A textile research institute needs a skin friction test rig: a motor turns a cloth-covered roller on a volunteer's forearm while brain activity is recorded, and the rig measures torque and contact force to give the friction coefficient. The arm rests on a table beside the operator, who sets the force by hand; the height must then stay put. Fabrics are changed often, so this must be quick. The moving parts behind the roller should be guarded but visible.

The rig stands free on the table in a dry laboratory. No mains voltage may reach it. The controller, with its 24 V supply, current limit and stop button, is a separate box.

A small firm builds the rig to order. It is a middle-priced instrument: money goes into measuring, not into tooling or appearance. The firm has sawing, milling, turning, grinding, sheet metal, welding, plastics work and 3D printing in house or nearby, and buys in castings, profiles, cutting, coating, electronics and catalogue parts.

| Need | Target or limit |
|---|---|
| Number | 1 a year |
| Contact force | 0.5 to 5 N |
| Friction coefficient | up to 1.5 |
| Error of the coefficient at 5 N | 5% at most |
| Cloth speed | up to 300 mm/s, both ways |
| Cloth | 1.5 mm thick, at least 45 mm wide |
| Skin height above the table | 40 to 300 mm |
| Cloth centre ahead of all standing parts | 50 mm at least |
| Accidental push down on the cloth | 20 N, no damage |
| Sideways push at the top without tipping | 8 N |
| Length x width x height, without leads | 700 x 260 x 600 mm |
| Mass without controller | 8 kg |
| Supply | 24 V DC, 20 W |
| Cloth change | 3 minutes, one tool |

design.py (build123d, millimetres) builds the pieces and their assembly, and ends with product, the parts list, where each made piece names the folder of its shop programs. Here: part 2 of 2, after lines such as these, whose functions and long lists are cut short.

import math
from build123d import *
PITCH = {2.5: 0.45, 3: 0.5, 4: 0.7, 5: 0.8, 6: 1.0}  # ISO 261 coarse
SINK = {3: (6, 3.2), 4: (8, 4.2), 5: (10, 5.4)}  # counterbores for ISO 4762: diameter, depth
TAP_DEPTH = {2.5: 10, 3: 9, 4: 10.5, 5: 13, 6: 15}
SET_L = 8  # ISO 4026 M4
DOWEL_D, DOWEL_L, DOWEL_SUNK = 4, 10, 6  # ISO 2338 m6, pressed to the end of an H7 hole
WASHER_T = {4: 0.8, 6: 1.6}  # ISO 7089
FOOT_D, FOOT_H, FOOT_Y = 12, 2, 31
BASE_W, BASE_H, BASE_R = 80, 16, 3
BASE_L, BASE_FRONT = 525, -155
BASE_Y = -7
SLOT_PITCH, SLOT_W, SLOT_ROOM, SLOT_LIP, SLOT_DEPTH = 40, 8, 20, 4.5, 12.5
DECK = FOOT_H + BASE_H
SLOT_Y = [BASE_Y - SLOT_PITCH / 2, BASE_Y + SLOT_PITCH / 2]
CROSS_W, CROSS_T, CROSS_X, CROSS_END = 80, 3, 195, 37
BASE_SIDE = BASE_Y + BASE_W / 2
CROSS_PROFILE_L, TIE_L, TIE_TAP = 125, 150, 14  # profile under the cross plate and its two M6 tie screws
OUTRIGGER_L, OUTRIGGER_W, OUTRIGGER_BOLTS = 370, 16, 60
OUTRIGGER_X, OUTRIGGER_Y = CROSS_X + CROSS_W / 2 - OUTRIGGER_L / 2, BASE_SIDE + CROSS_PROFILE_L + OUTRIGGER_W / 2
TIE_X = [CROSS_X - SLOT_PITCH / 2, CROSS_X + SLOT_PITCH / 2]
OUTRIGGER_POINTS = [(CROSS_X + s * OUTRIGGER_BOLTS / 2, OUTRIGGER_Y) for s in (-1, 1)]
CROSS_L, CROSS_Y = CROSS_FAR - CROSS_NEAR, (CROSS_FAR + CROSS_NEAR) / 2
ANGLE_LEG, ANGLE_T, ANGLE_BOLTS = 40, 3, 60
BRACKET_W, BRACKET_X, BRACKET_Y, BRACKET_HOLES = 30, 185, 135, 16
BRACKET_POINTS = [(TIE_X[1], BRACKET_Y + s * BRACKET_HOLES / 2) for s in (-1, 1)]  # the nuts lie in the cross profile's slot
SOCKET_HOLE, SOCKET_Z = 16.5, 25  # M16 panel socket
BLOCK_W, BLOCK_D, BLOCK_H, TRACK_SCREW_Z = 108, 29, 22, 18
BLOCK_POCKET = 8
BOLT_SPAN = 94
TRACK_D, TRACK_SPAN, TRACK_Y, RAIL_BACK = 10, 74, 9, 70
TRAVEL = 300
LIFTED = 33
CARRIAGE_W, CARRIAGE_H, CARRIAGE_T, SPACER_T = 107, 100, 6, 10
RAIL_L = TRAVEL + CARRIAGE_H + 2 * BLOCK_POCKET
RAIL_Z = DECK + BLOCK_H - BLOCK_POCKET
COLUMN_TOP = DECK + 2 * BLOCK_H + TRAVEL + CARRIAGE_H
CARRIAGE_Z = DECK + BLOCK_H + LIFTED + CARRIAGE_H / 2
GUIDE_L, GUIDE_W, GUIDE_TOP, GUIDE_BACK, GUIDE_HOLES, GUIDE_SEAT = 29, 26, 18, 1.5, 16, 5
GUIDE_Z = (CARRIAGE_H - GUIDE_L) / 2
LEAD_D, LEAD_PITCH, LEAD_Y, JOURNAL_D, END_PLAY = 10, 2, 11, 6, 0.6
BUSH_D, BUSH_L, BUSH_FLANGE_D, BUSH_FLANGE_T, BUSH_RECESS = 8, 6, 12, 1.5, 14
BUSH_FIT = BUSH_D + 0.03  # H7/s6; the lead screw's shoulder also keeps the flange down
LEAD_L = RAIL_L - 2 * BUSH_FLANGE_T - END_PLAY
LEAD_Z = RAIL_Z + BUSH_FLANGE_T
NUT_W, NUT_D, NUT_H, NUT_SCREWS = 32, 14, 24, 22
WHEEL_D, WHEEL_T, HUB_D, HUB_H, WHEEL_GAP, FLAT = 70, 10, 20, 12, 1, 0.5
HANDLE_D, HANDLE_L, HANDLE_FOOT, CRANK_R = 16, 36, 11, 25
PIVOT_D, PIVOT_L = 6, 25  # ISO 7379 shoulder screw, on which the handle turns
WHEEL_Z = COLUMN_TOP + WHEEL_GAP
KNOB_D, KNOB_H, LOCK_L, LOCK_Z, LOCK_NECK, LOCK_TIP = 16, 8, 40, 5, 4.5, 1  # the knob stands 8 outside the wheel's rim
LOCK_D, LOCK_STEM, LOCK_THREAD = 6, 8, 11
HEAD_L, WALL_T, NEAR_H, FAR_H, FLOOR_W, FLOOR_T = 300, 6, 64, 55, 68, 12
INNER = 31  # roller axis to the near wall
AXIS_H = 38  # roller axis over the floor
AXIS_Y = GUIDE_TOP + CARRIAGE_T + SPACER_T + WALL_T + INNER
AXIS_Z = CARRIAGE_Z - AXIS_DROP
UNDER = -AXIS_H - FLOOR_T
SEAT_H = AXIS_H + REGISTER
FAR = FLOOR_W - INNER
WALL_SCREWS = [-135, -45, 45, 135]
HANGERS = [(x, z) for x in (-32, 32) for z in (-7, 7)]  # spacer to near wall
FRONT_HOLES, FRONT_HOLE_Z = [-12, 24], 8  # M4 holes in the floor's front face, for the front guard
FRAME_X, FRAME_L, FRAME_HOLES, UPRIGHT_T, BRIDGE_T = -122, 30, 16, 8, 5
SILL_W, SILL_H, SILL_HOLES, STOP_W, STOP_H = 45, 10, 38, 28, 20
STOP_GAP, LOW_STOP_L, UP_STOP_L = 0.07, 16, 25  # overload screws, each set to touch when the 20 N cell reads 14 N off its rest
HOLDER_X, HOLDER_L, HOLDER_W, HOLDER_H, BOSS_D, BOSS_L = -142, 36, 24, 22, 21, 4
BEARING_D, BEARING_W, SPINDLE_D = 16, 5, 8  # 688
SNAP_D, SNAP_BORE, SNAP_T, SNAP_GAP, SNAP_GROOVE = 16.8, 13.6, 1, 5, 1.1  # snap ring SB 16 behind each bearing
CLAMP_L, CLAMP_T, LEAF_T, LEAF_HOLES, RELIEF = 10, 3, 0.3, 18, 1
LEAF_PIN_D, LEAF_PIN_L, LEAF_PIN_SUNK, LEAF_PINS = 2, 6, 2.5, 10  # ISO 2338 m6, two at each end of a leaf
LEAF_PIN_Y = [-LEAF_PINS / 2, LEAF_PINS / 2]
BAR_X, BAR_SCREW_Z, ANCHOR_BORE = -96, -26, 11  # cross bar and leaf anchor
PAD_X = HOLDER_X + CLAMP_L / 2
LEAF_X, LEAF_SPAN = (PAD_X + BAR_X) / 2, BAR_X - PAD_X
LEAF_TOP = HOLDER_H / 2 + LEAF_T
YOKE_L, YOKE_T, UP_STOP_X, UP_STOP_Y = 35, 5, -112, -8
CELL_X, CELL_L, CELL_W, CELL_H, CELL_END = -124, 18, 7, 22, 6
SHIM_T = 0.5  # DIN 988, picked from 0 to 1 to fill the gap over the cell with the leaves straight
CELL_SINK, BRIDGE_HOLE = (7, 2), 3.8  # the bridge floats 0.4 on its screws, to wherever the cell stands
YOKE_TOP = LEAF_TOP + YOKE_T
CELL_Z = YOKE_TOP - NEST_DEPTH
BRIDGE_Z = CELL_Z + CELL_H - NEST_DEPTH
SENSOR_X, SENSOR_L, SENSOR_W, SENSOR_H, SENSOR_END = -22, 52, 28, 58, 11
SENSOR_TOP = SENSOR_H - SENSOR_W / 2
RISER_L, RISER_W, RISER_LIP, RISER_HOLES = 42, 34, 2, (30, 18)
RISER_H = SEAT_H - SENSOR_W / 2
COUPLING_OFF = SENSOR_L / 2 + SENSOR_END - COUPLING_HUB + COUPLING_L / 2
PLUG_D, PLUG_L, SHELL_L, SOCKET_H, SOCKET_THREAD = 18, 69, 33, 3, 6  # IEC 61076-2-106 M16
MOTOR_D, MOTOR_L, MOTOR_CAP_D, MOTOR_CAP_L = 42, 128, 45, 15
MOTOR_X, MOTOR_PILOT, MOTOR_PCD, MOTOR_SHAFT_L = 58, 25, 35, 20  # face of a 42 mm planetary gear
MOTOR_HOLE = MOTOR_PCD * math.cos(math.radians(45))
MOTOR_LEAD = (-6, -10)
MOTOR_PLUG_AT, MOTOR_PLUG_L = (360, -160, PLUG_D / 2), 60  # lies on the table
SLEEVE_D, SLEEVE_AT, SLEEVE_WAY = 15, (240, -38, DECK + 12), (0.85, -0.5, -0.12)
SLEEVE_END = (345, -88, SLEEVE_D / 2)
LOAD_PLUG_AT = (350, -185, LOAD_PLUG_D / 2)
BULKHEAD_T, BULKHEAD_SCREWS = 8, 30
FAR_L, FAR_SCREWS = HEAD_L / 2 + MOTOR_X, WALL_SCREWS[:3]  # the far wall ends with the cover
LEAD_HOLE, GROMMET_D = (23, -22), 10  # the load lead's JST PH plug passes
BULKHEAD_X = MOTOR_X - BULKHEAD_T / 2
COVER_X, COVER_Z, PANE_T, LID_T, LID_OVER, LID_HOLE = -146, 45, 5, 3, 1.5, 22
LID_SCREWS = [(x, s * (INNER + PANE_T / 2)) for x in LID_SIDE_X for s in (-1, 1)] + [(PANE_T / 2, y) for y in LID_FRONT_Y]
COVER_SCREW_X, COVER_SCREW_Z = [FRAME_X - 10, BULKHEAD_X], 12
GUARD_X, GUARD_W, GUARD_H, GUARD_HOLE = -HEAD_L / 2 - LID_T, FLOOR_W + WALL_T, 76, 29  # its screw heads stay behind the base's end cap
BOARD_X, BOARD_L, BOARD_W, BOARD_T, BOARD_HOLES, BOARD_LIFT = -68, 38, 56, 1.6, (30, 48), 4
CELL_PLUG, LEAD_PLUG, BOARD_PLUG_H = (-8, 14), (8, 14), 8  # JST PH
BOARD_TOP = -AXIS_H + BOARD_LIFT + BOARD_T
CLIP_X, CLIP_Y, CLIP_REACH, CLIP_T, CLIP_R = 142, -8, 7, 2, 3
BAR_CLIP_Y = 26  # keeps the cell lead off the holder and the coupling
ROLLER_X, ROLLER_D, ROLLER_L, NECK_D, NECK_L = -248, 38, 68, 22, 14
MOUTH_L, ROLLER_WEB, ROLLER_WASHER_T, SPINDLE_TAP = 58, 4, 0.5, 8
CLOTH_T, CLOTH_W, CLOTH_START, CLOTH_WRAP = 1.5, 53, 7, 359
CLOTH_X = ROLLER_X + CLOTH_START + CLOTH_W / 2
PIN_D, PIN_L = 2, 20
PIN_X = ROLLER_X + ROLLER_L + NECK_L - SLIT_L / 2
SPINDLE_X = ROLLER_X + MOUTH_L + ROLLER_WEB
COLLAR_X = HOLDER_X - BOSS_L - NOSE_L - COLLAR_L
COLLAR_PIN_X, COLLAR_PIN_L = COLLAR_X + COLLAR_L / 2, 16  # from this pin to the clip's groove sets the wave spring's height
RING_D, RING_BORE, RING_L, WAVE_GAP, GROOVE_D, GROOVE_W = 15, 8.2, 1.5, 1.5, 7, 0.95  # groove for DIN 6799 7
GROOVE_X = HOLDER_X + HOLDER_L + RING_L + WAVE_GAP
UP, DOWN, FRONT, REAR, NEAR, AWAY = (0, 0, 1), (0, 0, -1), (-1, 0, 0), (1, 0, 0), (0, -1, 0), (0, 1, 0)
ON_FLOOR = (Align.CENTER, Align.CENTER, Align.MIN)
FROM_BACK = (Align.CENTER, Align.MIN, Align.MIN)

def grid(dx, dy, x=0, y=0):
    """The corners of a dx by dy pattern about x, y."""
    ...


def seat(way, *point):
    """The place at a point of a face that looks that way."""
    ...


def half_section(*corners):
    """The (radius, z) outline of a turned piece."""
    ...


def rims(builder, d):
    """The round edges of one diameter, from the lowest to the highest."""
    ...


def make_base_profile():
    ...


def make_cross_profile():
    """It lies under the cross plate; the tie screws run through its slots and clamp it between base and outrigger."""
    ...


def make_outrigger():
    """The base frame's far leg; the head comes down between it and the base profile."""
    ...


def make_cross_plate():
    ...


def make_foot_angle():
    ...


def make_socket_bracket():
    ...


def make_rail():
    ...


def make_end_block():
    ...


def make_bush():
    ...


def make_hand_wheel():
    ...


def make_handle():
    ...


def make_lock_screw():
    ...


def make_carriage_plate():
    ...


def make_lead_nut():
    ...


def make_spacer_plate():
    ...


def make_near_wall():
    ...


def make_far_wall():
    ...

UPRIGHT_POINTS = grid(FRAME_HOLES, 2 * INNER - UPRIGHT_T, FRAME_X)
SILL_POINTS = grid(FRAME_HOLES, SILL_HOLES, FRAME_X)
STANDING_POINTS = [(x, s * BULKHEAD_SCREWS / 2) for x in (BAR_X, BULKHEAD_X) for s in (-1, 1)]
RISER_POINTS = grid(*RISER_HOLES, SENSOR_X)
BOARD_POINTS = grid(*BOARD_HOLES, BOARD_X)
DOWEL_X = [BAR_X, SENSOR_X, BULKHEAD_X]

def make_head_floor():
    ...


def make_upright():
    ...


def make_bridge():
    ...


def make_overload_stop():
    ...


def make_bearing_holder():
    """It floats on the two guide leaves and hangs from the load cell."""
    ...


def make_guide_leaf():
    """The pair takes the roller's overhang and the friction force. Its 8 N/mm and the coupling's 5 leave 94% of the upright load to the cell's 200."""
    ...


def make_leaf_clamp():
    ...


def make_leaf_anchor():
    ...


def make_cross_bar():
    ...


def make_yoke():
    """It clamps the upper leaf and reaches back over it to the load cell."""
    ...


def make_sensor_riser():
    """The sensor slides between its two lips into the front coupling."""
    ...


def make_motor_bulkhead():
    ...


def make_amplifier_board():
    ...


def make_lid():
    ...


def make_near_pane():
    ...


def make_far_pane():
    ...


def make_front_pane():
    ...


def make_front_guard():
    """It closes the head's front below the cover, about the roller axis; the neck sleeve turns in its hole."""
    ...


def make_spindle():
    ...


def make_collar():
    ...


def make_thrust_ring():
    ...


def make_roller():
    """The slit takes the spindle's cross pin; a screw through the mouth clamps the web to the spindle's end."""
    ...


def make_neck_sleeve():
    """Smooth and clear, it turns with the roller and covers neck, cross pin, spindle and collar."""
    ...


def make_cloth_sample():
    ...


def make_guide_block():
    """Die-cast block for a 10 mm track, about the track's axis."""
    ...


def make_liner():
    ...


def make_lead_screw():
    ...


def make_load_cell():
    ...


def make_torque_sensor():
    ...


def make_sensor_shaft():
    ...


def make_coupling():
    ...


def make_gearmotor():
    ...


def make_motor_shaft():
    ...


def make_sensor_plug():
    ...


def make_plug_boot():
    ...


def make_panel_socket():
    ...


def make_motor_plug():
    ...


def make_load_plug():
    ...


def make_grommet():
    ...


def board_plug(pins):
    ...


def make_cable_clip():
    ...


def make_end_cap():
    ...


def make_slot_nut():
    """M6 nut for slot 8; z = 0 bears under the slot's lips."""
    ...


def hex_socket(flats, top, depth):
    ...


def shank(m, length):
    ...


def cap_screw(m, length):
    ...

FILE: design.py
def button_screw(m, length):
    head, key = {3: (5.7, 2), 5: (9.5, 3), 6: (10.5, 4)}[m]
    top, rim = 0.55 * m, 0.08 * m
    with BuildPart() as screw:
        with BuildSketch(Plane.XZ):
            with BuildLine():
                Polyline((0.6 * key, top), (0, top), *shank(m, length), (m / 2, 0), (head / 2, 0), (head / 2, rim))
                RadiusArc((head / 2, rim), (0.6 * key, top), -head / 2)
            make_face()
        revolve(axis=Axis.Z)
        hex_socket(key, top, 0.33 * m)
    return screw.part


def countersunk_screw(m, length):
    with BuildPart() as screw:
        revolve(half_section(*shank(m, length), (m / 2, -0.62 * m), (1.12 * m, 0), (0, 0)), Axis.Z)
        hex_socket(2, 0, 0.44 * m)
    return screw.part


def make_shoulder_screw():
    with BuildPart() as screw:
        revolve(half_section(*shank(5, 9.5), (2.5, 0), (PIVOT_D / 2, 0), (PIVOT_D / 2, PIVOT_L), (5, PIVOT_L), (5, PIVOT_L + 4.5), (0, PIVOT_L + 4.5)), Axis.Z)
        hex_socket(3, PIVOT_L + 4.5, 2.4)
    return screw.part


def set_screw(m, length):
    with BuildPart() as screw:
        revolve(half_section(*shank(m, length), (m / 2, 0), (0, 0)), Axis.Z)
        hex_socket(m / 2, 0, m / 2)
    return screw.part


def ring(bore, outside, height):
    with BuildPart() as washer:
        Cylinder(outside / 2, height, align=ON_FLOOR)
        Hole(bore / 2)
    return washer.part


def hex_nut(m, flats, height):
    with BuildPart() as nut:
        with BuildSketch():
            RegularPolygon(flats / 2, 6, major_radius=False)
            Circle(m / 2, mode=Mode.SUBTRACT)
        extrude(amount=height)
    return nut.part


def make_e_clip():
    with BuildPart() as clip:
        with BuildSketch():
            Circle(GROOVE_D)
            Circle(GROOVE_D / 2, mode=Mode.SUBTRACT)
            Rectangle(GROOVE_D, 0.85 * GROOVE_D, align=(Align.MIN, Align.CENTER), mode=Mode.SUBTRACT)
        extrude(amount=GROOVE_W - 0.05)
    return clip.part


def make_snap_ring():
    with BuildPart() as snap:
        Cylinder(SNAP_D / 2, SNAP_T, align=ON_FLOOR)
        Hole(SNAP_BORE / 2)
        Box(SNAP_GAP, SNAP_D, SNAP_T, align=FROM_BACK, mode=Mode.SUBTRACT)
    return snap.part


def spring_pin(length):
    with BuildPart() as pin:
        Cylinder(PIN_D / 2, length, align=ON_FLOOR)
        chamfer(rims(pin, PIN_D), 0.2)
        Hole(PIN_D / 2 - 0.4)
        Box(0.2, PIN_D, length, align=FROM_BACK, mode=Mode.SUBTRACT)
    return pin.part


def dowel(d, length):
    with BuildPart() as pin:
        Cylinder(d / 2, length, align=ON_FLOOR)
        chamfer(rims(pin, d), d / 10)
    return pin.part


def make_foot():
    with BuildPart() as foot:
        Cone(FOOT_D / 2 - 1, FOOT_D / 2, FOOT_H, align=(Align.CENTER, Align.CENTER, Align.MAX))
    return foot.part


if __name__ == "__main__":
    head = Pos(0, AXIS_Y, AXIS_Z)
    carriage = Pos(0, 0, CARRIAGE_Z)
    ends = [Pos(0, 0, DECK), Pos(0, 0, COLUMN_TOP) * Rot(0, 180, 0)]
    guides = [carriage * Rot(0, turn, 0) * Pos(TRACK_SPAN / 2, TRACK_Y, s * GUIDE_Z) for turn in (0, 180) for s in (-1, 1)]
    foot_bolts = [(s * ANGLE_BOLTS / 2, SLOT_Y[0]) for s in (-1, 1)]
    cross_bolts = grid(SLOT_PITCH, SLOT_PITCH, CROSS_X, BASE_Y)
    feet = grid(BASE_L - 2 * FOOT_D, 2 * FOOT_Y, BASE_FRONT + BASE_L / 2, BASE_Y)
    feet += [(OUTRIGGER_X + s * (OUTRIGGER_L / 2 - FOOT_D), OUTRIGGER_Y) for s in (-1, 1)]
    bracket_z = DECK + CROSS_T
    plugs = [head * Pos(SENSOR_X, 0, SENSOR_TOP + SOCKET_H), seat(FRONT, BRACKET_X - SOCKET_H, BRACKET_Y, bracket_z + SOCKET_Z)]
    bearings = [HOLDER_X - BOSS_L, HOLDER_X + HOLDER_L - BEARING_W]
    leaf_y = [-LEAF_HOLES / 2, LEAF_HOLES / 2]
    m3x8, m3x10, m3x12, m3x16, m3x30 = (cap_screw(3, n) for n in (8, 10, 12, 16, 30))
    m4x10, m4x12, m4x16, m4x40 = (cap_screw(4, n) for n in (10, 12, 16, 40))
    m5x20, m6x12, m6x16 = cap_screw(5, 20), cap_screw(6, 12), cap_screw(6, 16)
    set_m4, leaf_pin = set_screw(4, SET_L), dowel(LEAF_PIN_D, LEAF_PIN_L)
    washer_m6 = ring(6.4, 12, WASHER_T[6])
    clips = [head * Pos(CLIP_X, CLIP_Y, -AXIS_H), head * Pos(BAR_X, BAR_CLIP_Y, -LEAF_TOP) * Rot(0, 0, 180)]

    def in_line(x):
        """A place on the roller axis, with the piece's z toward the motor."""
        return head * seat(REAR, x, 0, 0)

    assembly = Compound(children=[
        Pos(BASE_FRONT, BASE_Y, FOOT_H) * make_base_profile(),  # Base profile-1
        *[seat(way, x, BASE_Y, FOOT_H + BASE_H / 2) * make_end_cap() for way, x in ((FRONT, BASE_FRONT), (REAR, BASE_FRONT + BASE_L))],  # End cap
        Pos(CROSS_X, BASE_SIDE, FOOT_H) * Rot(0, 0, 90) * make_cross_profile(),  # Cross profile-1
        Pos(OUTRIGGER_X, OUTRIGGER_Y, FOOT_H) * make_outrigger(),  # Outrigger-1
        *[seat(AWAY, x, OUTRIGGER_Y + OUTRIGGER_W / 2, FOOT_H + BASE_H / 2) * cap_screw(6, TIE_L) for x in TIE_X],  # Tie screw
        *[Pos(x, y, FOOT_H) * make_foot() for x, y in feet],  # Foot
        *[Pos(x, y, DECK - SLOT_LIP) * make_slot_nut() for x, y in foot_bolts + cross_bolts],  # Slot nut
        Pos(CROSS_X, CROSS_Y, DECK) * make_cross_plate(),  # Cross plate-1
        *[Pos(x, y, bracket_z) * m6x12 for x, y in cross_bolts + OUTRIGGER_POINTS],  # Cross plate screw
        Pos(BRACKET_X, BRACKET_Y, bracket_z) * Rot(0, 0, -90) * make_socket_bracket(),  # Socket bracket-1
        *[Pos(x, y, bracket_z + ANGLE_T) * m4x10 for x, y in BRACKET_POINTS],  # Bracket screw
        *[seat(DOWN, x, y, DECK) * Rot(0, 0, 90) * hex_nut(4, 7, 3.2) for x, y in BRACKET_POINTS],  # Bracket nut
        seat(FRONT, BRACKET_X, BRACKET_Y, bracket_z + SOCKET_Z) * make_panel_socket(),  # Panel socket-1
        seat(REAR, BRACKET_X + ANGLE_T, BRACKET_Y, bracket_z + SOCKET_Z) * hex_nut(16, 19, 3),  # Socket nut-1
        Pos(0, 0, DECK) * Rot(0, 0, 180) * make_foot_angle(),  # Foot angle-1
        *[Pos(x, y, DECK + ANGLE_T) * washer_m6 for x, y in foot_bolts],  # Foot washer
        *[Pos(x, y, DECK + ANGLE_T + WASHER_T[6]) * m6x16 for x, y in foot_bolts],  # Foot screw
        *[seat(NEAR, s * BOLT_SPAN / 2, -ANGLE_T, DECK + BLOCK_H / 2) * washer_m6 for s in (-1, 1)],  # Angle washer
        *[seat(NEAR, s * BOLT_SPAN / 2, -ANGLE_T - WASHER_T[6], DECK + BLOCK_H / 2) * m6x16 for s in (-1, 1)],  # Angle screw

        *[end * make_end_block() for end in ends],  # End block
        *[end * Pos(0, LEAD_Y, BLOCK_H - BLOCK_POCKET) * make_bush() for end in ends],  # Bush
        Pos(0, 0, RAIL_Z) * make_rail(),  # Rail-1
        *[end * seat(DOWN, s * TRACK_SPAN / 2, TRACK_Y, SINK[5][1]) * m5x20 for end in ends for s in (-1, 1)],  # Rail screw
        *[end * seat(way, way[0] * ((TRACK_SPAN + TRACK_D) / 2 + SET_L), TRACK_Y, TRACK_SCREW_Z) * set_m4 for end in ends for way in (FRONT, REAR)],  # Track set screw
        Pos(0, LEAD_Y, LEAD_Z) * make_lead_screw(),  # Lead screw-1
        Pos(0, LEAD_Y, WHEEL_Z) * make_hand_wheel(),  # Hand wheel-1
        seat(NEAR, 0, LEAD_Y - JOURNAL_D / 2 + FLAT - SET_L, WHEEL_Z + HUB_H / 2) * set_m4,  # Wheel set screw, thread lock-1
        Pos(CRANK_R, LEAD_Y, WHEEL_Z + HUB_H + WHEEL_T) * make_handle(),  # Handle-1
        Pos(CRANK_R, LEAD_Y, WHEEL_Z + HUB_H + WHEEL_T) * make_shoulder_screw(),  # Handle screw, thread lock-1
        seat(NEAR, 0, LEAD_Y - JOURNAL_D / 2 - LOCK_L, COLUMN_TOP - LOCK_Z) * make_lock_screw(),  # Lock screw-1

        *[place * make_guide_block() for place in guides],  # Guide block
        *[place * make_liner() for place in guides],  # Liner
        carriage * seat(AWAY, 0, GUIDE_TOP, 0) * make_carriage_plate(),  # Carriage plate-1
        *[carriage * seat(NEAR, x, GUIDE_SEAT, z) * button_screw(6, 20) for x, z in grid(BOLT_SPAN, 2 * GUIDE_Z - GUIDE_HOLES)],  # Guide screw
        *[carriage * seat(NEAR, x, GUIDE_SEAT, z) * button_screw(6, 25) for x, z in grid(BOLT_SPAN, 2 * GUIDE_Z + GUIDE_HOLES)],  # Carriage screw
        carriage * Pos(0, LEAD_Y, 0) * make_lead_nut(),  # Lead nut-1
        *[carriage * seat(AWAY, s * NUT_SCREWS / 2, GUIDE_TOP + CARRIAGE_T - SINK[4][1], 0) * m4x12 for s in (-1, 1)],  # Nut screw, thread lock
        carriage * seat(NEAR, 0, GUIDE_TOP + CARRIAGE_T + SPACER_T, 0) * make_spacer_plate(),  # Spacer plate-1
        *[head * seat(NEAR, x, SINK[4][1] - INNER - WALL_T - SPACER_T, z) * m4x12 for x, z in HANGERS],  # Spacer screw

        head * Pos(0, 0, UNDER) * make_head_floor(),  # Head floor-1
        head * Pos(0, -INNER - WALL_T, UNDER) * make_near_wall(),  # Near wall-1
        head * Pos(0, FAR, UNDER) * make_far_wall(),  # Far wall-1
        *[head * seat(NEAR, x, SINK[4][1] - INNER - WALL_T, UNDER + FLOOR_T / 2) * m4x10 for x in WALL_SCREWS],  # Wall screw, thread lock
        *[head * seat(AWAY, x, FAR + WALL_T - SINK[4][1], UNDER + FLOOR_T / 2) * m4x10 for x in FAR_SCREWS],  # Wall screw, thread lock
        *[head * Pos(x, 0, -SEAT_H - DOWEL_SUNK) * dowel(DOWEL_D, DOWEL_L) for x in DOWEL_X],  # Floor dowel
        head * Pos(BAR_X, 0, -SEAT_H) * make_cross_bar(),  # Cross bar-1
        head * seat(NEAR, BAR_X, -INNER - WALL_T, BAR_SCREW_Z) * button_screw(5, 12),  # Cross bar screw-1
        *[head * seat(DOWN, x, y, UNDER + SINK[4][1]) * m4x16 for x, y in STANDING_POINTS],  # Floor screw
        head * Pos(FRAME_X, 0, -SEAT_H) * make_overload_stop(),  # Overload stop-1
        *[head * Pos(x, y, SILL_H - SEAT_H) * m3x16 for x, y in SILL_POINTS],  # Sill screw
        *[head * Pos(FRAME_X, s * (INNER - UPRIGHT_T / 2), -SEAT_H) * make_upright() for s in (-1, 1)],  # Upright
        *[head * seat(DOWN, x, y, UNDER + SINK[3][1]) * m3x16 for x, y in UPRIGHT_POINTS],  # Upright screw
        head * Pos(FRAME_X, 0, BRIDGE_Z) * make_bridge(),  # Bridge-1
        *[head * Pos(x, y, BRIDGE_Z + BRIDGE_T) * m3x12 for x, y in UPRIGHT_POINTS],  # Bridge screw
        head * seat(DOWN, LEAF_X, 0, RELIEF - HOLDER_H / 2 - STOP_GAP - LOW_STOP_L) * set_screw(3, LOW_STOP_L),  # Lower overload screw, thread lock-1
        head * Pos(UP_STOP_X, UP_STOP_Y, YOKE_TOP + STOP_GAP + UP_STOP_L) * set_screw(4, UP_STOP_L),  # Upper overload screw, thread lock-1
        head * Pos(CELL_X, 0, CELL_Z) * make_load_cell(),  # Load cell-1
        head * Pos(CELL_X, 0, CELL_Z + CELL_H) * ring(3.05, 6, SHIM_T),  # Cell shim-1
        head * Pos(CELL_X, 0, BRIDGE_Z + BRIDGE_T - CELL_SINK[1]) * button_screw(3, 6),  # Upper cell screw-1
        head * seat(DOWN, CELL_X, 0, LEAF_TOP + RELIEF) * countersunk_screw(3, 8),  # Lower cell screw-1
        head * Pos(HOLDER_X, 0, LEAF_TOP) * make_yoke(),  # Yoke-1
        *[head * Pos(PAD_X, y, YOKE_TOP) * m3x10 for y in leaf_y],  # Yoke screw
        *[head * Pos(LEAF_X, 0, z) * make_guide_leaf() for z in (-LEAF_TOP, HOLDER_H / 2)],  # Guide leaf
        head * Pos(PAD_X, 0, -LEAF_TOP - CLAMP_T) * make_leaf_clamp(),  # Leaf clamp-1
        head * Pos(BAR_X, 0, LEAF_TOP) * make_leaf_clamp(),  # Leaf clamp-2
        *[head * seat(DOWN, PAD_X, y, -LEAF_TOP - CLAMP_T) * m3x8 for y in leaf_y],  # Leaf screw
        head * Pos(BAR_X, 0, 0) * make_leaf_anchor(),  # Leaf anchor-1
        *[head * Pos(BAR_X, y, LEAF_TOP + CLAMP_T) * m3x30 for y in leaf_y],  # Anchor screw
        head * Pos(HOLDER_X, 0, 0) * make_bearing_holder(),  # Bearing holder-1
        *[head * seat(way, x, y, way[2] * (HOLDER_H / 2 - LEAF_PIN_SUNK)) * leaf_pin for x in (PAD_X, BAR_X) for way in (UP, DOWN) for y in LEAF_PIN_Y],  # Leaf pin
        *[in_line(x) * make_snap_ring() for x in (bearings[0] + BEARING_W, bearings[1] - SNAP_T)],  # Snap ring
        *[in_line(x) * ring(11, BEARING_D, BEARING_W) for x in bearings],  # Bearing outer ring
        *[in_line(x) * ring(SPINDLE_D, 10.6, BEARING_W) for x in bearings],  # Bearing inner ring

        in_line(SPINDLE_X) * make_spindle(),  # Spindle-1
        in_line(COLLAR_X) * make_collar(),  # Collar-1
        head * seat(AWAY, COLLAR_PIN_X, -COLLAR_PIN_L / 2, 0) * spring_pin(COLLAR_PIN_L),  # Collar pin-1
        in_line(HOLDER_X + HOLDER_L) * make_thrust_ring(),  # Thrust ring-1
        in_line(GROOVE_X - WAVE_GAP) * ring(9, 12, WAVE_GAP),  # Wave washer-1
        in_line(GROOVE_X + 0.05) * make_e_clip(),  # E clip-1
        head * seat(AWAY, PIN_X, -PIN_L / 2, 0) * spring_pin(PIN_L),  # Cross pin-1
        in_line(ROLLER_X) * make_roller(),  # Roller-1
        in_line(ROLLER_X + ROLLER_L) * make_neck_sleeve(),  # Neck sleeve-1
        in_line(ROLLER_X + CLOTH_START) * make_cloth_sample(),  # Cloth sample-1
        head * seat(FRONT, ROLLER_X + MOUTH_L, 0, 0) * ring(4.3, 7, ROLLER_WASHER_T),  # Roller lock washer-1
        head * seat(FRONT, ROLLER_X + MOUTH_L - ROLLER_WASHER_T, 0, 0) * m4x10,  # Roller screw-1
        *[in_line(SENSOR_X + s * COUPLING_OFF) * make_coupling() for s in (-1, 1)],  # Coupling
        head * Pos(SENSOR_X, 0, -SEAT_H) * make_sensor_riser(),  # Sensor riser-1
        head * Pos(SENSOR_X, 0, 0) * make_torque_sensor(),  # Torque sensor-1
        in_line(SENSOR_X) * make_sensor_shaft(),  # Sensor shaft-1
        *[head * seat(DOWN, x, y, UNDER + SINK[4][1]) * m4x40 for x, y in RISER_POINTS],  # Riser screw
        head * Pos(BULKHEAD_X, 0, 0) * make_motor_bulkhead(),  # Motor bulkhead-1
        in_line(MOTOR_X) * make_gearmotor(),  # Gearmotor-1
        in_line(MOTOR_X) * make_motor_shaft(),  # Motor shaft-1
        *[head * seat(FRONT, MOTOR_X - BULKHEAD_T, y, z) * m4x16 for y, z in grid(MOTOR_HOLE, MOTOR_HOLE)],  # Motor screw

        *[head * Pos(x, y, -AXIS_H) * ring(3.2, 6, BOARD_LIFT) for x, y in BOARD_POINTS],  # Board spacer
        head * Pos(BOARD_X, 0, BOARD_TOP - BOARD_T) * make_amplifier_board(),  # Amplifier board-1
        head * Pos(BOARD_X, 0, BOARD_TOP) * Pos(*CELL_PLUG) * board_plug(4),  # Cell plug-1
        head * Pos(BOARD_X, 0, BOARD_TOP) * Pos(*LEAD_PLUG) * board_plug(3),  # Lead plug-1
        *[head * Pos(x, y, BOARD_TOP) * m3x12 for x, y in BOARD_POINTS],  # Board screw
        *[place * make_cable_clip() for place in clips],  # Cable clip
        *[place * Pos(0, 0, CLIP_T) * m3x8 for place in clips],  # Clip screw
        head * Pos(COVER_X, 0, COVER_Z) * make_lid(),  # Lid-1
        head * seat(NEAR, COVER_X, -INNER, COVER_Z) * make_near_pane(),  # Near pane-1
        head * seat(NEAR, COVER_X, INNER + PANE_T, COVER_Z) * make_far_pane(),  # Far pane-1
        head * seat(REAR, COVER_X, 0, COVER_Z) * make_front_pane(),  # Front pane-1
        in_line(GUARD_X) * make_front_guard(),  # Front guard-1
        *[head * seat(FRONT, GUARD_X, y, UNDER + FRONT_HOLE_Z) * ring(4.3, 9, WASHER_T[4]) for y in FRONT_HOLES],  # Guard washer
        *[head * seat(FRONT, GUARD_X - WASHER_T[4], y, UNDER + FRONT_HOLE_Z) * m4x10 for y in FRONT_HOLES],  # Guard screw
        *[head * Pos(COVER_X + x, y, COVER_Z + LID_T) * cap_screw(2.5, 12) for x, y in LID_SCREWS],  # Lid screw
        *[head * seat(AWAY, x, INNER + PANE_T, COVER_SCREW_Z) * ring(4.3, 9, WASHER_T[4]) for x in COVER_SCREW_X],  # Cover washer
        *[head * seat(AWAY, x, INNER + PANE_T + WASHER_T[4], COVER_SCREW_Z) * m4x12 for x in COVER_SCREW_X],  # Cover screw
        *[place * make_sensor_plug() for place in plugs],  # Sensor plug
        *[place * make_plug_boot() for place in plugs],  # Plug boot
        in_line(BULKHEAD_X) * Pos(*LEAD_HOLE, 0) * make_grommet(),  # Grommet-1
        seat(FRONT, *MOTOR_PLUG_AT) * make_motor_plug(),  # Motor plug-1
        seat(FRONT, *LOAD_PLUG_AT) * make_load_plug(),  # Load plug-1
    ])

    def made(name, material="aluminium 6061-T6", finish="aluminium", **more):
        return {name: {"folder": name.lower().replace(" ", "_"), "material": material, "finish": finish, **more}}

    def bought(what, *names, **more):
        return {name: {"bought": what, **more} for name in names}

    def thread(male, d, start, end, pitch=None):
        return {"male": male, "d": d, "pitch": pitch or PITCH[d], "from": start, "to": end}

    def some(name, last=1, first=1):
        return [f"{name}-{k}" for k in range(first, last + 1)]

    def put(copies, way=None, travel=50):
        copies = [copies] if isinstance(copies, str) else copies
        return {"put": copies, "from": way, "travel": travel} if way else {"put": copies}

    def slid(copies, travel):
        """Lowered behind its place, then pushed forward along the roller axis."""
        return {"put": copies, "path": [[travel, 0, 0], [0, 0, 90]]}

    def group(name, *steps):
        return {"group": name, "steps": list(steps)}

    def held_height(point, seat_z, top_z):
        return {"datums": [[*point, seat_z]], "features": [{"at": [*point, top_z], "place": 0.04}]}

    def on_head(x, y, z):
        return [x, AXIS_Y + y, AXIS_Z + z]

    ZINC = {"finish": "zinc steel"}
    MOTOR = "brushed DC gear motor 42 mm, suppressed, 24 V 10 W, planetary 25:1, 140 rpm, with 500 line encoder"
    SENSOR = "rotary torque sensor 0.5 N m, 12 V, 8 mm shaft ends, M16 socket"
    GUIDE = "guide block for a 10 mm round track, die-cast zinc with polymer liner"
    PROFILE = "slot 8 system profile 80 x 16, anodised"
    PLUG = "M16 cable plug, 12 pins, keyed, with cable clamp and boot"
    TURN = 360 / LEAD_PITCH  # degrees of the hand wheel for 1 mm of lift
    motor_tail = [["head", on_head(MOTOR_X + MOTOR_L + 5, *MOTOR_LEAD), REAR],
                  ["head", on_head(224, -9, -20), [1, -0.4, -0.5]],
                  ["head", on_head(240, -49, -42), [0.1, -1, -0.45]]]
    sleeved = [["frame", SLEEVE_AT, SLEEVE_WAY], ["frame", SLEEVE_END, REAR]]
    load_tail = [["head", on_head(224, -3, -20), [1, 0, 0]], ["head", on_head(272, -16, -25), [1, -0.8, -0.5]]]

    product = {
        "name": "Skin friction test rig",
        "yearly": 1,
        "pieces": {
            **made("Outrigger", "aluminium 6063-T6"),
            **made("Cross plate"),
            **made("Foot angle", "aluminium 6063-T6"),
            **made("Socket bracket", "aluminium 6063-T6"),
            **made("End block", threads=[thread(False, LOCK_D, [0, 0, LOCK_Z], [0, LEAD_Y - BUSH_D / 2, LOCK_Z])]),
            **made("Bush", "phosphor bronze", "bronze"),
            **made("Hand wheel"),
            **made("Handle", "acetal (POM)", "black plastic"),
            **made("Lock screw", "brass C360", "brass", threads=[thread(True, LOCK_D, [0, 0, LOCK_THREAD - LOCK_L - 2], [0, 0, LOCK_TIP - LOCK_L])]),
            **made("Carriage plate"),
            **made("Spacer plate"),
            **made("Head floor"),
            **made("Near wall"),
            **made("Far wall"),
            **made("Cross bar"),
            **made("Overload stop"),
            **made("Upright"),
            **made("Bridge"),
            **made("Yoke"),
            **made("Guide leaf", "stainless spring steel 301", "stainless steel"),
            **made("Leaf clamp"),
            **made("Leaf anchor"),
            **made("Bearing holder"),
            **made("Spindle", "stainless steel 303", "stainless steel"),
            **made("Collar", "free-cutting steel 11SMnPb30", "blackened steel"),
            **made("Thrust ring", "brass C360", "brass"),
            **made("Roller"),
            **made("Neck sleeve", "acrylic", "clear"),
            **made("Cloth sample", "fabric", "#85827a fabric"),
            **made("Sensor riser"),
            **made("Motor bulkhead"),
            **made("Amplifier board", "FR4", "green plastic"),
            **made("Lid", "acrylic", "clear"),
            **made("Near pane", "acrylic", "clear"),
            **made("Far pane", "acrylic", "clear"),
            **made("Front pane", "acrylic", "clear"),
            **made("Front guard", "acrylic", "clear"),
            **bought(MOTOR, "Gearmotor", finish="#9b9fa6 paint", material="steel", grams=480,
                     threads=[thread(False, 4, [x, y, 0], [x, y, TAP_DEPTH[4]]) for x, y in grid(MOTOR_HOLE, MOTOR_HOLE)]),
            **bought(MOTOR, "Motor shaft", finish="steel", material="steel", grams=25),
            **bought(SENSOR, "Torque sensor", finish="#17171f paint", material="aluminium", grams=130,
                     threads=[thread(False, 4, [x, y, -SENSOR_W / 2], [x, y, TAP_DEPTH[4] - SENSOR_W / 2]) for x, y in grid(*RISER_HOLES)]
                     + [thread(True, 16, [0, 0, SENSOR_TOP + SOCKET_H], [0, 0, SENSOR_TOP + SOCKET_H + SOCKET_THREAD], 0.75)]),
            **bought(SENSOR, "Sensor shaft", finish="stainless steel", material="stainless steel", grams=40),
            **bought("long double disc coupling 20 x 38, 8 mm clamp hubs, 1 N m, 0.4 mm offset at 5 N/mm", "Coupling", finish="stainless steel", material="aluminium", grams=20),
            **bought("miniature S-beam load cell 20 N at 0.1 mm, safe to 150%, 2 mV/V, 1000 ohm", "Load cell", finish="#a8803a paint", material="aluminium", grams=8,
                     threads=[thread(False, 3, [0, 0, 0], [0, 0, CELL_END]), thread(False, 3, [0, 0, CELL_H], [0, 0, CELL_H - CELL_END])]),
            **bought(f"{PROFILE}, cut to {BASE_L} and tapped to order", "Base profile", finish="aluminium", material="aluminium 6063-T6", grams=1060,
                     threads=[thread(False, 6, [x - BASE_FRONT, BASE_W / 2, BASE_H / 2], [x - BASE_FRONT, BASE_W / 2 - TIE_TAP, BASE_H / 2]) for x in TIE_X]),
            **bought(f"{PROFILE}, cut to {CROSS_PROFILE_L}", "Cross profile", finish="aluminium", material="aluminium 6063-T6", grams=253),
            **bought(f"twin guide rail, tracks 10 -0.1 at 74, hard anodised, cut to {RAIL_L} and tapped to order", "Rail",
                     finish="#58595b anodised aluminium", material="aluminium 6063-T6", grams=500,
                     threads=[thread(False, 5, [s * TRACK_SPAN / 2, TRACK_Y, start], [s * TRACK_SPAN / 2, TRACK_Y, end])
                              for start, end in ((0, TAP_DEPTH[5]), (RAIL_L, RAIL_L - TAP_DEPTH[5])) for s in (-1, 1)]),
            **bought("block nut Tr10x2, bronze, 32 x 14 x 24, with two M4", "Lead nut", finish="bronze", material="phosphor bronze", grams=75,
                     threads=[thread(False, LEAD_D, [0, 0, NUT_H / 2], [0, 0, -NUT_H / 2], LEAD_PITCH)]
                     + [thread(False, 4, [s * NUT_SCREWS / 2, NUT_D / 2, 0], [s * NUT_SCREWS / 2, -NUT_D / 2, 0]) for s in (-1, 1)]),
            **bought(GUIDE, "Guide block", finish="zinc", material="zinc", grams=40),
            **bought(GUIDE, "Liner", finish="dark grey plastic", material="acetal (POM)", grams=1),
            **bought("rolled lead screw Tr10x2, cold-drawn C45, greased, with 6 mm journals", "Lead screw", finish="steel", material="steel C45", grams=215,
                     threads=[thread(True, LEAD_D, [0, 0, 0], [0, 0, LEAD_L], LEAD_PITCH)]),
            **bought(PLUG, "Sensor plug", finish="nickel", material="brass", grams=25, threads=[thread(False, 16, [0, 0, 0], [0, 0, SOCKET_THREAD + 1], 0.75)]),
            **bought(PLUG, "Plug boot", finish="black plastic", material="PA6", grams=4),
            **bought("M16 feed-through socket, 12 pins", "Panel socket", finish="nickel", material="brass", grams=18,
                     threads=[thread(True, 16, [0, 0, 0], [0, 0, -12], 0.75), thread(True, 16, [0, 0, SOCKET_H], [0, 0, SOCKET_H + SOCKET_THREAD], 0.75)]),
            **bought("panel nut M16x0.75", "Socket nut", finish="nickel", material="brass", grams=3, threads=[thread(False, 16, [0, 0, 0], [0, 0, 3], 0.75)]),
            **bought("in-line cable plug, 6 pins, keyed, 24 V 3 A, with shrink boot", "Motor plug", finish="black plastic", material="PA6", grams=25),
            **bought("M8 cable plug, 3 pins, keyed", "Load plug", finish="black plastic", material="PA6", grams=6),
            **bought("split rubber grommet 3.5 x 10 for an 8 mm wall", "Grommet", finish="black rubber", material="rubber", grams=1),
            **bought("JST PH header and plug, 4 pins, keyed", "Cell plug", finish="white plastic", material="PA6", grams=0.4),
            **bought("JST PH header and plug, 3 pins, keyed", "Lead plug", finish="white plastic", material="PA6", grams=0.3),
            **bought("P-clip for a 3 mm cable", "Cable clip", finish="black plastic", material="PA6", grams=0.5),
            **bought("spacer sleeve 3.2 x 6 x 4", "Board spacer", finish="nickel", material="brass", grams=0.7),
            **bought("slot nut 8, M6", "Slot nut", material="steel", grams=10, threads=[thread(False, 6, [0, 0, 1.5], [0, 0, -6])], **ZINC),
            **bought("end cap for slot 8 profile 80 x 16, with a ribbed peg", "End cap", finish="#a9abad plastic", material="PA6-GF30", grams=6),
            **bought("serrated lock washer S4, 4.3 x 7 x 0.5", "Roller lock washer", material="spring steel", grams=0.1, **ZINC),
            **bought("shoulder screw ISO 7379 6 x 25, M5", "Handle screw, thread lock", finish="blackened steel", material="steel", grams=9,
                     threads=[thread(True, 5, [0, 0, 0], [0, 0, -9.5])]),

            **bought("three-turn wave spring washer for bearing preload, 9 x 12, 4.3 high, 20 N at 1.5", "Wave washer",
                     finish="blackened steel", material="spring steel", grams=0.2),
            **bought("snap ring SB 16 for bores", "Snap ring", finish="blackened steel", material="spring steel", grams=0.5, flexible=True),
            **bought("shim ring DIN 988 3 x 6 x 0.5, thickness picked at assembly", "Cell shim", finish="steel", material="steel", grams=0.1),
            **bought("ISO2338 2x6", "Leaf pin"),
            **bought("ISO2338 4x10", "Floor dowel"),
            **bought("BEARING 688", "Bearing outer ring", "Bearing inner ring"),
            **bought("FOOT 12x2", "Foot"),
            **bought("ISO4762 M2.5x12", "Lid screw", **ZINC),
            **bought("ISO4762 M3x8", "Leaf screw", "Clip screw", **ZINC),
            **bought("ISO4762 M3x10", "Yoke screw", **ZINC),
            **bought("ISO4762 M3x12", "Bridge screw", "Board screw", **ZINC),
            **bought("ISO4762 M3x16", "Sill screw", "Upright screw", **ZINC),
            **bought("ISO4762 M3x30", "Anchor screw", **ZINC),
            **bought("ISO4762 M4x10", "Wall screw, thread lock", "Roller screw", "Bracket screw", "Guard screw", **ZINC),
            **bought("ISO4762 M4x12", "Nut screw, thread lock", "Spacer screw", "Cover screw", **ZINC),
            **bought("ISO4762 M4x16", "Floor screw", "Motor screw", **ZINC),
            **bought("ISO4762 M4x40", "Riser screw", **ZINC),
            **bought("ISO4762 M5x20", "Rail screw", **ZINC),
            **bought("ISO4762 M6x12", "Cross plate screw", **ZINC),
            **bought("ISO4762 M6x16", "Foot screw", "Angle screw", **ZINC),
            **bought(f"ISO4762 M6x{TIE_L}", "Tie screw", **ZINC),
            **bought("ISO7380 M3x6", "Upper cell screw", **ZINC),
            **bought("ISO7380 M5x12", "Cross bar screw", **ZINC),
            **bought("ISO7380 M6x20", "Guide screw", **ZINC),
            **bought("ISO7380 M6x25", "Carriage screw", **ZINC),
            **bought("ISO10642 M3x8", "Lower cell screw", **ZINC),
            **bought("ISO4026 M3x16", "Lower overload screw, thread lock"),
            **bought("ISO4026 M4x25", "Upper overload screw, thread lock", **ZINC),
            **bought("ISO4026 M4x8", "Track set screw", "Wheel set screw, thread lock"),
            **bought("ISO4032 M4", "Bracket nut", **ZINC),
            **bought("ISO7089 M6", "Foot washer", "Angle washer", **ZINC),
            **bought("NYLON M4", "Cover washer", "Guard washer"),
            **bought("DIN6799 7", "E clip"),
            **bought("slotted spring pin ISO 8752 2 x 20", "Cross pin", finish="blackened steel", material="spring steel", grams=0.3),
            **bought("slotted spring pin ISO 8752 2 x 16", "Collar pin", finish="blackened steel", material="spring steel", grams=0.2),
        },
        "bodies": {
            # With its two foot screws loose, the column shifts up to 100 rearward along the slot; bolted in use, it counts as frame
            "frame": ["Base profile-1"],
            "lock": ["Lock screw-1"],
            "lead screw": ["Lead screw-1", "Hand wheel-1", "Wheel set screw, thread lock-1", "Handle screw, thread lock-1"],
            "handle": ["Handle-1"],
            # Holder, yoke and bearings float on the leaves, 0.07 each way between the overload screws; they count as head
            "head": [
                *some("Guide block", 4), *some("Liner", 4), "Carriage plate-1", *some("Guide screw", 4), *some("Carriage screw", 4), "Lead nut-1",
                *some("Nut screw, thread lock", 2), "Spacer plate-1", *some("Spacer screw", 4), "Head floor-1", "Near wall-1", "Far wall-1",
                *some("Wall screw, thread lock", 7), *some("Floor dowel", 3), "Cross bar-1", "Cross bar screw-1",
                *some("Floor screw", 4), "Overload stop-1", *some("Sill screw", 4), *some("Upright", 2),
                *some("Upright screw", 4), "Bridge-1", *some("Bridge screw", 4), "Lower overload screw, thread lock-1", "Upper overload screw, thread lock-1",
                "Load cell-1", "Cell shim-1", "Upper cell screw-1", "Lower cell screw-1", "Yoke-1", *some("Yoke screw", 2), *some("Guide leaf", 2), *some("Leaf clamp", 2),
                *some("Leaf screw", 2), "Leaf anchor-1", *some("Anchor screw", 2), "Bearing holder-1", *some("Leaf pin", 8), *some("Snap ring", 2),
                *some("Bearing outer ring", 2), "Sensor riser-1", "Torque sensor-1", *some("Riser screw", 4), "Motor bulkhead-1", "Gearmotor-1",
                *some("Motor screw", 4), *some("Board spacer", 4), "Amplifier board-1", "Cell plug-1", "Lead plug-1", *some("Board screw", 4),
                "Grommet-1", *some("Cable clip", 2), *some("Clip screw", 2), "Lid-1", "Near pane-1", "Far pane-1", "Front pane-1", *some("Lid screw", 6),
                *some("Cover washer", 2), *some("Cover screw", 2), "Front guard-1", *some("Guard washer", 2), *some("Guard screw", 2),
                "Sensor plug-1", "Plug boot-1"],
            "spindle": [
                "Spindle-1", *some("Bearing inner ring", 2), "Collar-1", "Collar pin-1", "Thrust ring-1", "Wave washer-1", "E clip-1", "Cross pin-1",
                "Roller-1", "Neck sleeve-1", "Cloth sample-1", "Roller lock washer-1", "Roller screw-1", *some("Coupling", 2), "Sensor shaft-1", "Motor shaft-1"],
        },
        "joins": [
            *[[foot, "Base profile-1", "glue"] for foot in some("Foot", 4)],
            *[[foot, "Outrigger-1", "glue"] for foot in some("Foot", 6, 5)],
            *[[cap, "Base profile-1", "press"] for cap in some("End cap", 2)],
            *[[f"Bush-{k}", f"End block-{k}", "press"] for k in (1, 2)],
            # A transition fit; the preload keeps each ring on its snap ring
            *[[f"Bearing outer ring-{k}", "Bearing holder-1", "press"] for k in (1, 2)],
            *[[plug, "Amplifier board-1", "solder"] for plug in ("Cell plug-1", "Lead plug-1")],  # only the headers; the plugs pull out
            *[[pin, "Head floor-1", "press"] for pin in some("Floor dowel", 3)],
            *[[pin, "Bearing holder-1", "press"] for pin in some("Leaf pin", 4)],
            *[[pin, "Leaf anchor-1", "press"] for pin in some("Leaf pin", 8, 5)],
            ["Cross pin-1", "Spindle-1", "press"], ["Collar pin-1", "Spindle-1", "press"], ["Collar pin-1", "Collar-1", "press"],
            ["Cloth sample-1", "Roller-1", "glue"],  # double-sided tape, peeled off with each sample
            ["Neck sleeve-1", "Roller-1", "glue"],
            ["Coupling-1", "Spindle-1", "clamp"], ["Coupling-1", "Sensor shaft-1", "clamp"],
            ["Coupling-2", "Sensor shaft-1", "clamp"], ["Coupling-2", "Motor shaft-1", "clamp"],
        ],
        "joints": [
            {"name": "lock", "type": "screw", "on": "frame", "moves": "lock", "at": [0, 0, COLUMN_TOP - LOCK_Z], "axis": NEAR, "pitch": PITCH[LOCK_D],
             "range": [0, 3600], "comes_out": True},
            {"name": "hand wheel", "type": "hinge", "on": "frame", "moves": "lead screw", "at": [0, LEAD_Y, COLUMN_TOP], "axis": DOWN,
             "range": [-LIFTED * TURN, (TRAVEL - LIFTED) * TURN], "after": {"lock": 180}, "holds_by": ["Lock screw-1", "Lead screw-1"]},
            {"name": "handle", "type": "hinge", "on": "lead screw", "moves": "handle", "at": [CRANK_R, LEAD_Y, WHEEL_Z + HUB_H + WHEEL_T], "axis": UP},
            {"name": "lift", "type": "slide", "on": "frame", "moves": "head", "at": [0, TRACK_Y, CARRIAGE_Z], "axis": UP, "range": [-LIFTED, TRAVEL - LIFTED]},
            {"name": "roller", "type": "hinge", "on": "head", "moves": "spindle", "at": on_head(HOLDER_X, 0, 0), "axis": REAR},
        ],
        "couples": [{"follows": "lift", "drive": "hand wheel", "ratio": 1 / TURN, "between": ["Lead nut-1", "Lead screw-1"]}],
        "stops": [
            {"joint": "lift", "at": -LIFTED, "between": ["Carriage plate-1", "End block-1"]},
            {"joint": "lift", "at": TRAVEL - LIFTED, "between": ["Carriage plate-1", "End block-2"]},
        ],
        # The torques are the controller's limits, under the gearmotor's 0.5 N m; full speed is 300 mm/s on the cloth
        "drives": [{"joint": "roller", "by": ["Gearmotor-1", "Motor shaft-1"], "rated": 0.2, "peak": 0.4, "speed": 840}],
        "tools": [{"on": "Roller-1", "at": on_head(CLOTH_X, 0, -ROLLER_D / 2), "payload_kg": 0.5}],  # 5 N on the skin
        "carries": [{"on": ["Roller-1"], "newtons": 5, "way": UP}],
        # Rails, each fused, from the controller in its own box with a medical supply; no mains reaches the rig:
        #   24 V 0.5 A  H-bridge, limited to 0.4 N m, behind the controller's latching stop button; motor plug, motor cable, gearmotor
        #   5 V 40 mA   encoder, A and B back to the speed loop; motor plug, motor cable
        #   12 V 15 mA  amplifier board, load signal back to the 16-bit converter; load plug, load lead
        #   5 V 5 mA    load cell, from the amplifier board's regulator; cell lead
        #   12 V 0.2 A  torque sensor, signal back to the converter; panel socket, torque cable
        # Between head and plugs the cables only lie on base and table, and their loops pay out as the head rises; they count as frame
        "cables": [
            {"d": 5, "finish": "#8c8c90 plastic", "through": [  # torque cable, 12 cores, shielded
                ["head", on_head(SENSOR_X, 0, SENSOR_TOP + SOCKET_H + PLUG_L), UP],
                ["head", on_head(-11, 28, 144), [0.45, 0.9, 0]],
                ["head", on_head(7, 65, 100), [0.15, 0, -1]],
                ["head", on_head(28, 60, 55), [0.6, -0.1, -1]],
                ["frame", [95, 185, 25], [0.5, 0.7, -0.6]],
                ["frame", [125, 255, 2.5], AWAY],
                ["frame", [75, 295, 2.5], FRONT],
                ["frame", [25, 235, 2.5], NEAR],
                ["frame", [50, OUTRIGGER_Y, DECK + 10], [0.7, -0.7, 0.3]],
                ["frame", [BRACKET_X - SOCKET_H - PLUG_L, BRACKET_Y, bracket_z + SOCKET_Z], REAR]]},
            {"d": 6, "finish": "#a9a692 plastic", "through": [  # motor cable: 2 x 0.5 mm2 and four encoder cores, shielded
                *motor_tail,
                ["frame", [235, -11, 34], [-0.3, -1, -0.2]],
                *sleeved,
                ["frame", [440, -90, 3], REAR],
                ["frame", [478, -125, 3], NEAR],
                ["frame", [440, -160, 3], FRONT],
                ["frame", MOTOR_PLUG_AT, FRONT]]},
            {"d": 7.5, "finish": "black rubber", "through": motor_tail},  # shrink sleeve over the motor cable
            {"d": SLEEVE_D, "finish": "black rubber", "through": sleeved},  # braided sleeve, where the motor cable crosses the base's edge
            {"d": 3, "finish": "black rubber", "through": [  # load lead: 12 V, 0 V and signal, shielded
                ["head", on_head(BOARD_X + LEAD_PLUG[0], LEAD_PLUG[1], BOARD_TOP + BOARD_PLUG_H), UP],
                ["head", on_head(-48, 20, -12), [1, 0.3, 0]],
                ["head", on_head(10, *LEAD_HOLE), REAR],
                ["head", on_head(MOTOR_X + 5, *LEAD_HOLE), REAR],
                ["head", on_head(CLIP_X - 8, CLIP_Y + CLIP_REACH, CLIP_R - AXIS_H), REAR],
                ["head", on_head(CLIP_X + 8, CLIP_Y + CLIP_REACH, CLIP_R - AXIS_H), REAR],
                *load_tail,
                ["frame", [296, 35, 42], [0.8, -1, -0.7]],
                ["frame", [315, 5, 28], [0.5, -1, -0.3]],
                ["frame", [333, -48, 20], [0.5, -1, -0.2]],
                ["frame", [375, -68, 1.5], REAR],
                ["frame", [445, -68, 1.5], REAR],
                ["frame", [500, -125, 1.5], NEAR],
                ["frame", [445, -185, 1.5], FRONT],
                ["frame", LOAD_PLUG_AT, FRONT]]},
            {"d": 5, "finish": "black rubber", "through": load_tail},  # shrink sleeve over the load lead
            {"d": 2, "finish": "black plastic", "through": [  # cable tie round motor cable and load lead, with its cut tail
                ["head", on_head(224, -14, -18), DOWN],
                ["head", on_head(224, -7, -25), AWAY],
                ["head", on_head(224, 1, -20), UP],
                ["head", on_head(224, -7, -15), NEAR],
                ["head", on_head(224, -19, -16), NEAR]]},
            {"d": 3, "finish": "#8c8c90 plastic", "through": [  # cell lead, from the cell's fixed end: excitation pair and bridge pair
                ["head", on_head(CELL_X + 5, CELL_W / 2, BRIDGE_Z - 3), AWAY],
                ["head", on_head(CELL_X + 5, BAR_CLIP_Y - CLIP_REACH, CELL_Z), DOWN],
                ["head", on_head(BAR_X - CLAMP_L / 2, BAR_CLIP_Y - CLIP_REACH, CLIP_R - LEAF_TOP), REAR],
                ["head", on_head(BAR_X + CLAMP_L / 2, BAR_CLIP_Y - CLIP_REACH, CLIP_R - LEAF_TOP), REAR],
                ["head", on_head(BOARD_X + CELL_PLUG[0], CELL_PLUG[1], BOARD_TOP + BOARD_PLUG_H), DOWN]]},
        ],
        "order": [
            put("Base profile-1"),
            put(some("Slot nut", 6), REAR, BASE_L),
            put("End cap-1", FRONT),
            put("End cap-2", REAR),
            # The frame is drawn together lying on a flat table, before its feet go on
            put("Cross profile-1", AWAY),
            put("Outrigger-1", AWAY),
            put(some("Tie screw", 2), AWAY, TIE_L + 10),
            put(some("Foot", 6), DOWN),
            group("cross plate",
                  put("Cross plate-1"), put("Socket bracket-1", UP), put(some("Bracket screw", 2), UP), put(some("Bracket nut", 2), DOWN),
                  put("Panel socket-1", FRONT), put("Socket nut-1", REAR)),
            put("@cross plate", UP),
            put(some("Cross plate screw", 6), UP),
            group("carriage",
                  put("Carriage plate-1"), put("Lead nut-1", NEAR), put(some("Nut screw, thread lock", 2), AWAY),
                  *[put([f"Guide block-{k}", f"Liner-{k}"], NEAR) for k in range(1, 5)], put(some("Guide screw", 4), NEAR)),
            group("top block", put("End block-2"), put("Bush-2", DOWN)),
            group("column",
                  put("End block-1"), put("Bush-1", UP), put("Rail-1", UP), put(some("Rail screw", 2), DOWN),
                  put("@carriage", UP, RAIL_L), put("Lead screw-1", UP, RAIL_L + 20), put("@top block", UP, 60), put(some("Rail screw", 4, 3), UP),
                  put(["Track set screw-1", "Track set screw-4"], FRONT), put(some("Track set screw", 3, 2), REAR), put("Lock screw-1", NEAR),
                  put("Hand wheel-1", UP), put("Wheel set screw, thread lock-1", NEAR), put("Handle-1", UP), put("Handle screw, thread lock-1", UP),
                  put("Foot angle-1", NEAR), put(some("Angle washer", 2), NEAR), put(some("Angle screw", 2), NEAR)),
            put("@column", UP),
            put(some("Foot washer", 2), UP),
            put(some("Foot screw", 2), UP),
            group("cell", put("Yoke-1"), put("Load cell-1", UP), put("Lower cell screw-1", DOWN)),
            group("spindle", put("Spindle-1"), put("Collar-1", FRONT), put("Collar pin-1", NEAR), put("Cross pin-1", NEAR)),
            group("anchor", put("Leaf anchor-1"), put(some("Leaf pin", 6, 5), UP), put(some("Leaf pin", 8, 7), DOWN)),
            group("load unit",
                  put("Bearing holder-1"), put(some("Leaf pin", 2), UP), put(some("Leaf pin", 4, 3), DOWN), put("Snap ring-1", FRONT), put("Snap ring-2", REAR),
                  put(["Bearing outer ring-1", "Bearing inner ring-1"], FRONT), put(["Bearing outer ring-2", "Bearing inner ring-2"], REAR),
                  put("@spindle", FRONT, 80), put("Thrust ring-1", REAR), put("Wave washer-1", REAR), put("E clip-1", NEAR),
                  put("@anchor", REAR), put("Guide leaf-1", DOWN), put("Leaf clamp-1", DOWN), put(some("Leaf screw", 2), DOWN), put("Cross bar-1", DOWN),
                  put("Guide leaf-2", UP), put("Leaf clamp-2", UP), put(some("Anchor screw", 2), UP), put("@cell", UP), put(some("Yoke screw", 2), UP)),
            group("motor", put("Motor bulkhead-1"), put("Grommet-1", REAR), put(["Gearmotor-1", "Motor shaft-1"], REAR), put(some("Motor screw", 4), FRONT)),
            group("board", put("Amplifier board-1"), put(["Cell plug-1", "Lead plug-1"], UP)),
            # The drive line is built on the floor from the front; each unit is screwed down before the next comes
            group("head",
                  put("Head floor-1"), put(some("Floor dowel", 3), UP), put("Overload stop-1", UP), put(some("Sill screw", 4), UP),
                  put(some("Board spacer", 4), UP), put("@board", UP), put(some("Board screw", 4), UP),
                  put("@load unit", UP), put(some("Floor screw", 2), DOWN), put(some("Cable clip", 2), UP, 60), put(some("Clip screw", 2), UP, 60),
                  put("Coupling-1", REAR), put("Sensor riser-1", UP, 90), slid(["Torque sensor-1", "Sensor shaft-1"], 10), put(some("Riser screw", 4), DOWN),
                  put("Coupling-2", REAR), slid(["@motor"], 10), put(some("Floor screw", 4, 3), DOWN),
                  put("Near wall-1", NEAR), put(some("Wall screw, thread lock", 4), NEAR), put("Cross bar screw-1", NEAR),
                  put("Upright-1", UP, 90), put(some("Upright screw", 2), DOWN), put("Upright-2", UP, 90), put(some("Upright screw", 4, 3), DOWN),
                  # The bridge is held while the cell's screw is tightened, and is screwed down last, where the cell has put it
                  put("Cell shim-1", UP), put("Bridge-1", UP), put("Upper cell screw-1", UP), put(some("Bridge screw", 4), UP),
                  put("Lower overload screw, thread lock-1", DOWN), put("Upper overload screw, thread lock-1", UP),
                  put("Far wall-1", AWAY), put(some("Wall screw, thread lock", 7, 5), AWAY), put("Spacer plate-1", NEAR), put(some("Spacer screw", 4), NEAR)),
            # Before the cover: clamp the coupling hubs, set the overload screws, and lay the two leads through their clips and the split grommet
            put("@head", AWAY, 5),
            put(some("Carriage screw", 4), NEAR),
            group("cover", put("Lid-1"), put(["Near pane-1", "Far pane-1"], DOWN), put("Front pane-1", DOWN, 60), put(some("Lid screw", 6), UP)),
            put("@cover", UP, 100),
            put(some("Cover washer", 2), AWAY),
            put(some("Cover screw", 2), AWAY),
            put("Front guard-1", FRONT),
            put(some("Guard washer", 2), FRONT),
            put(some("Guard screw", 2), FRONT),
            put(["Sensor plug-1", "Plug boot-1"], UP),
            put(["Sensor plug-2", "Plug boot-2"], FRONT),
            put(["Motor plug-1", "Load plug-1"], UP),
            group("roller", put("Roller-1"), put("Neck sleeve-1", REAR), {"put": ["Cloth sample-1"], "in_place": "wound"}),
            put("@roller", FRONT),
            put("Roller lock washer-1", FRONT, 80),
            put("Roller screw-1", FRONT, 80),
        ],
        "show": [
            {"move": {"lock": 180}, "seconds": 0.3},
            {"move": {"hand wheel": 160 * TURN}, "seconds": 1.5},
            {"move": {"hand wheel": 0}, "seconds": 1.5},
            {"move": {"lock": 0}, "seconds": 0.3},
            {"move": {"roller": 720}, "seconds": 1.5, "steady": True},
            {"move": {"roller": 0}, "seconds": 1.5, "steady": True},
        ],
        "tolerances": {
            "Bush": {"features": [{"at": [BUSH_FIT / 2, 0, -BUSH_L / 2], "size": [-0.007, 0.002]}]},  # 8 s6
            # These keep the three shafts within the couplings' offset, and the gap over the cell within its shim's range
            "Guide leaf": {"features": [{"at": [x, y, LEAF_T / 2], "position": 0.02} for x, y in grid(LEAF_SPAN, LEAF_PINS)]},
            "Cross bar": held_height([0, -20], 0, SEAT_H - LEAF_TOP),
            "Leaf anchor": held_height([0, 0], -HOLDER_H / 2, HOLDER_H / 2),
            "Bearing holder": held_height([CLAMP_L / 2, 0], -HOLDER_H / 2, HOLDER_H / 2),
            "Sensor riser": held_height([8, 0], 0, RISER_H),
            "Upright": held_height([0, 0], 0, SEAT_H + BRIDGE_Z),
        },
        "spec": {
            "grams": 6600,
            "volts": 24,
            "watts": 20,
            "work": [{"drive": "hand wheel", "by": "hand", "out": "lift", "travel": TRAVEL, "newtons": 36}],
            "loads": [{"joint": "roller", "newton_metres": 0.4}, {"on": "Roller-1", "newtons": 20, "way": DOWN, "at": on_head(CLOTH_X, 0, ROLLER_D / 2)}],
        },
    }
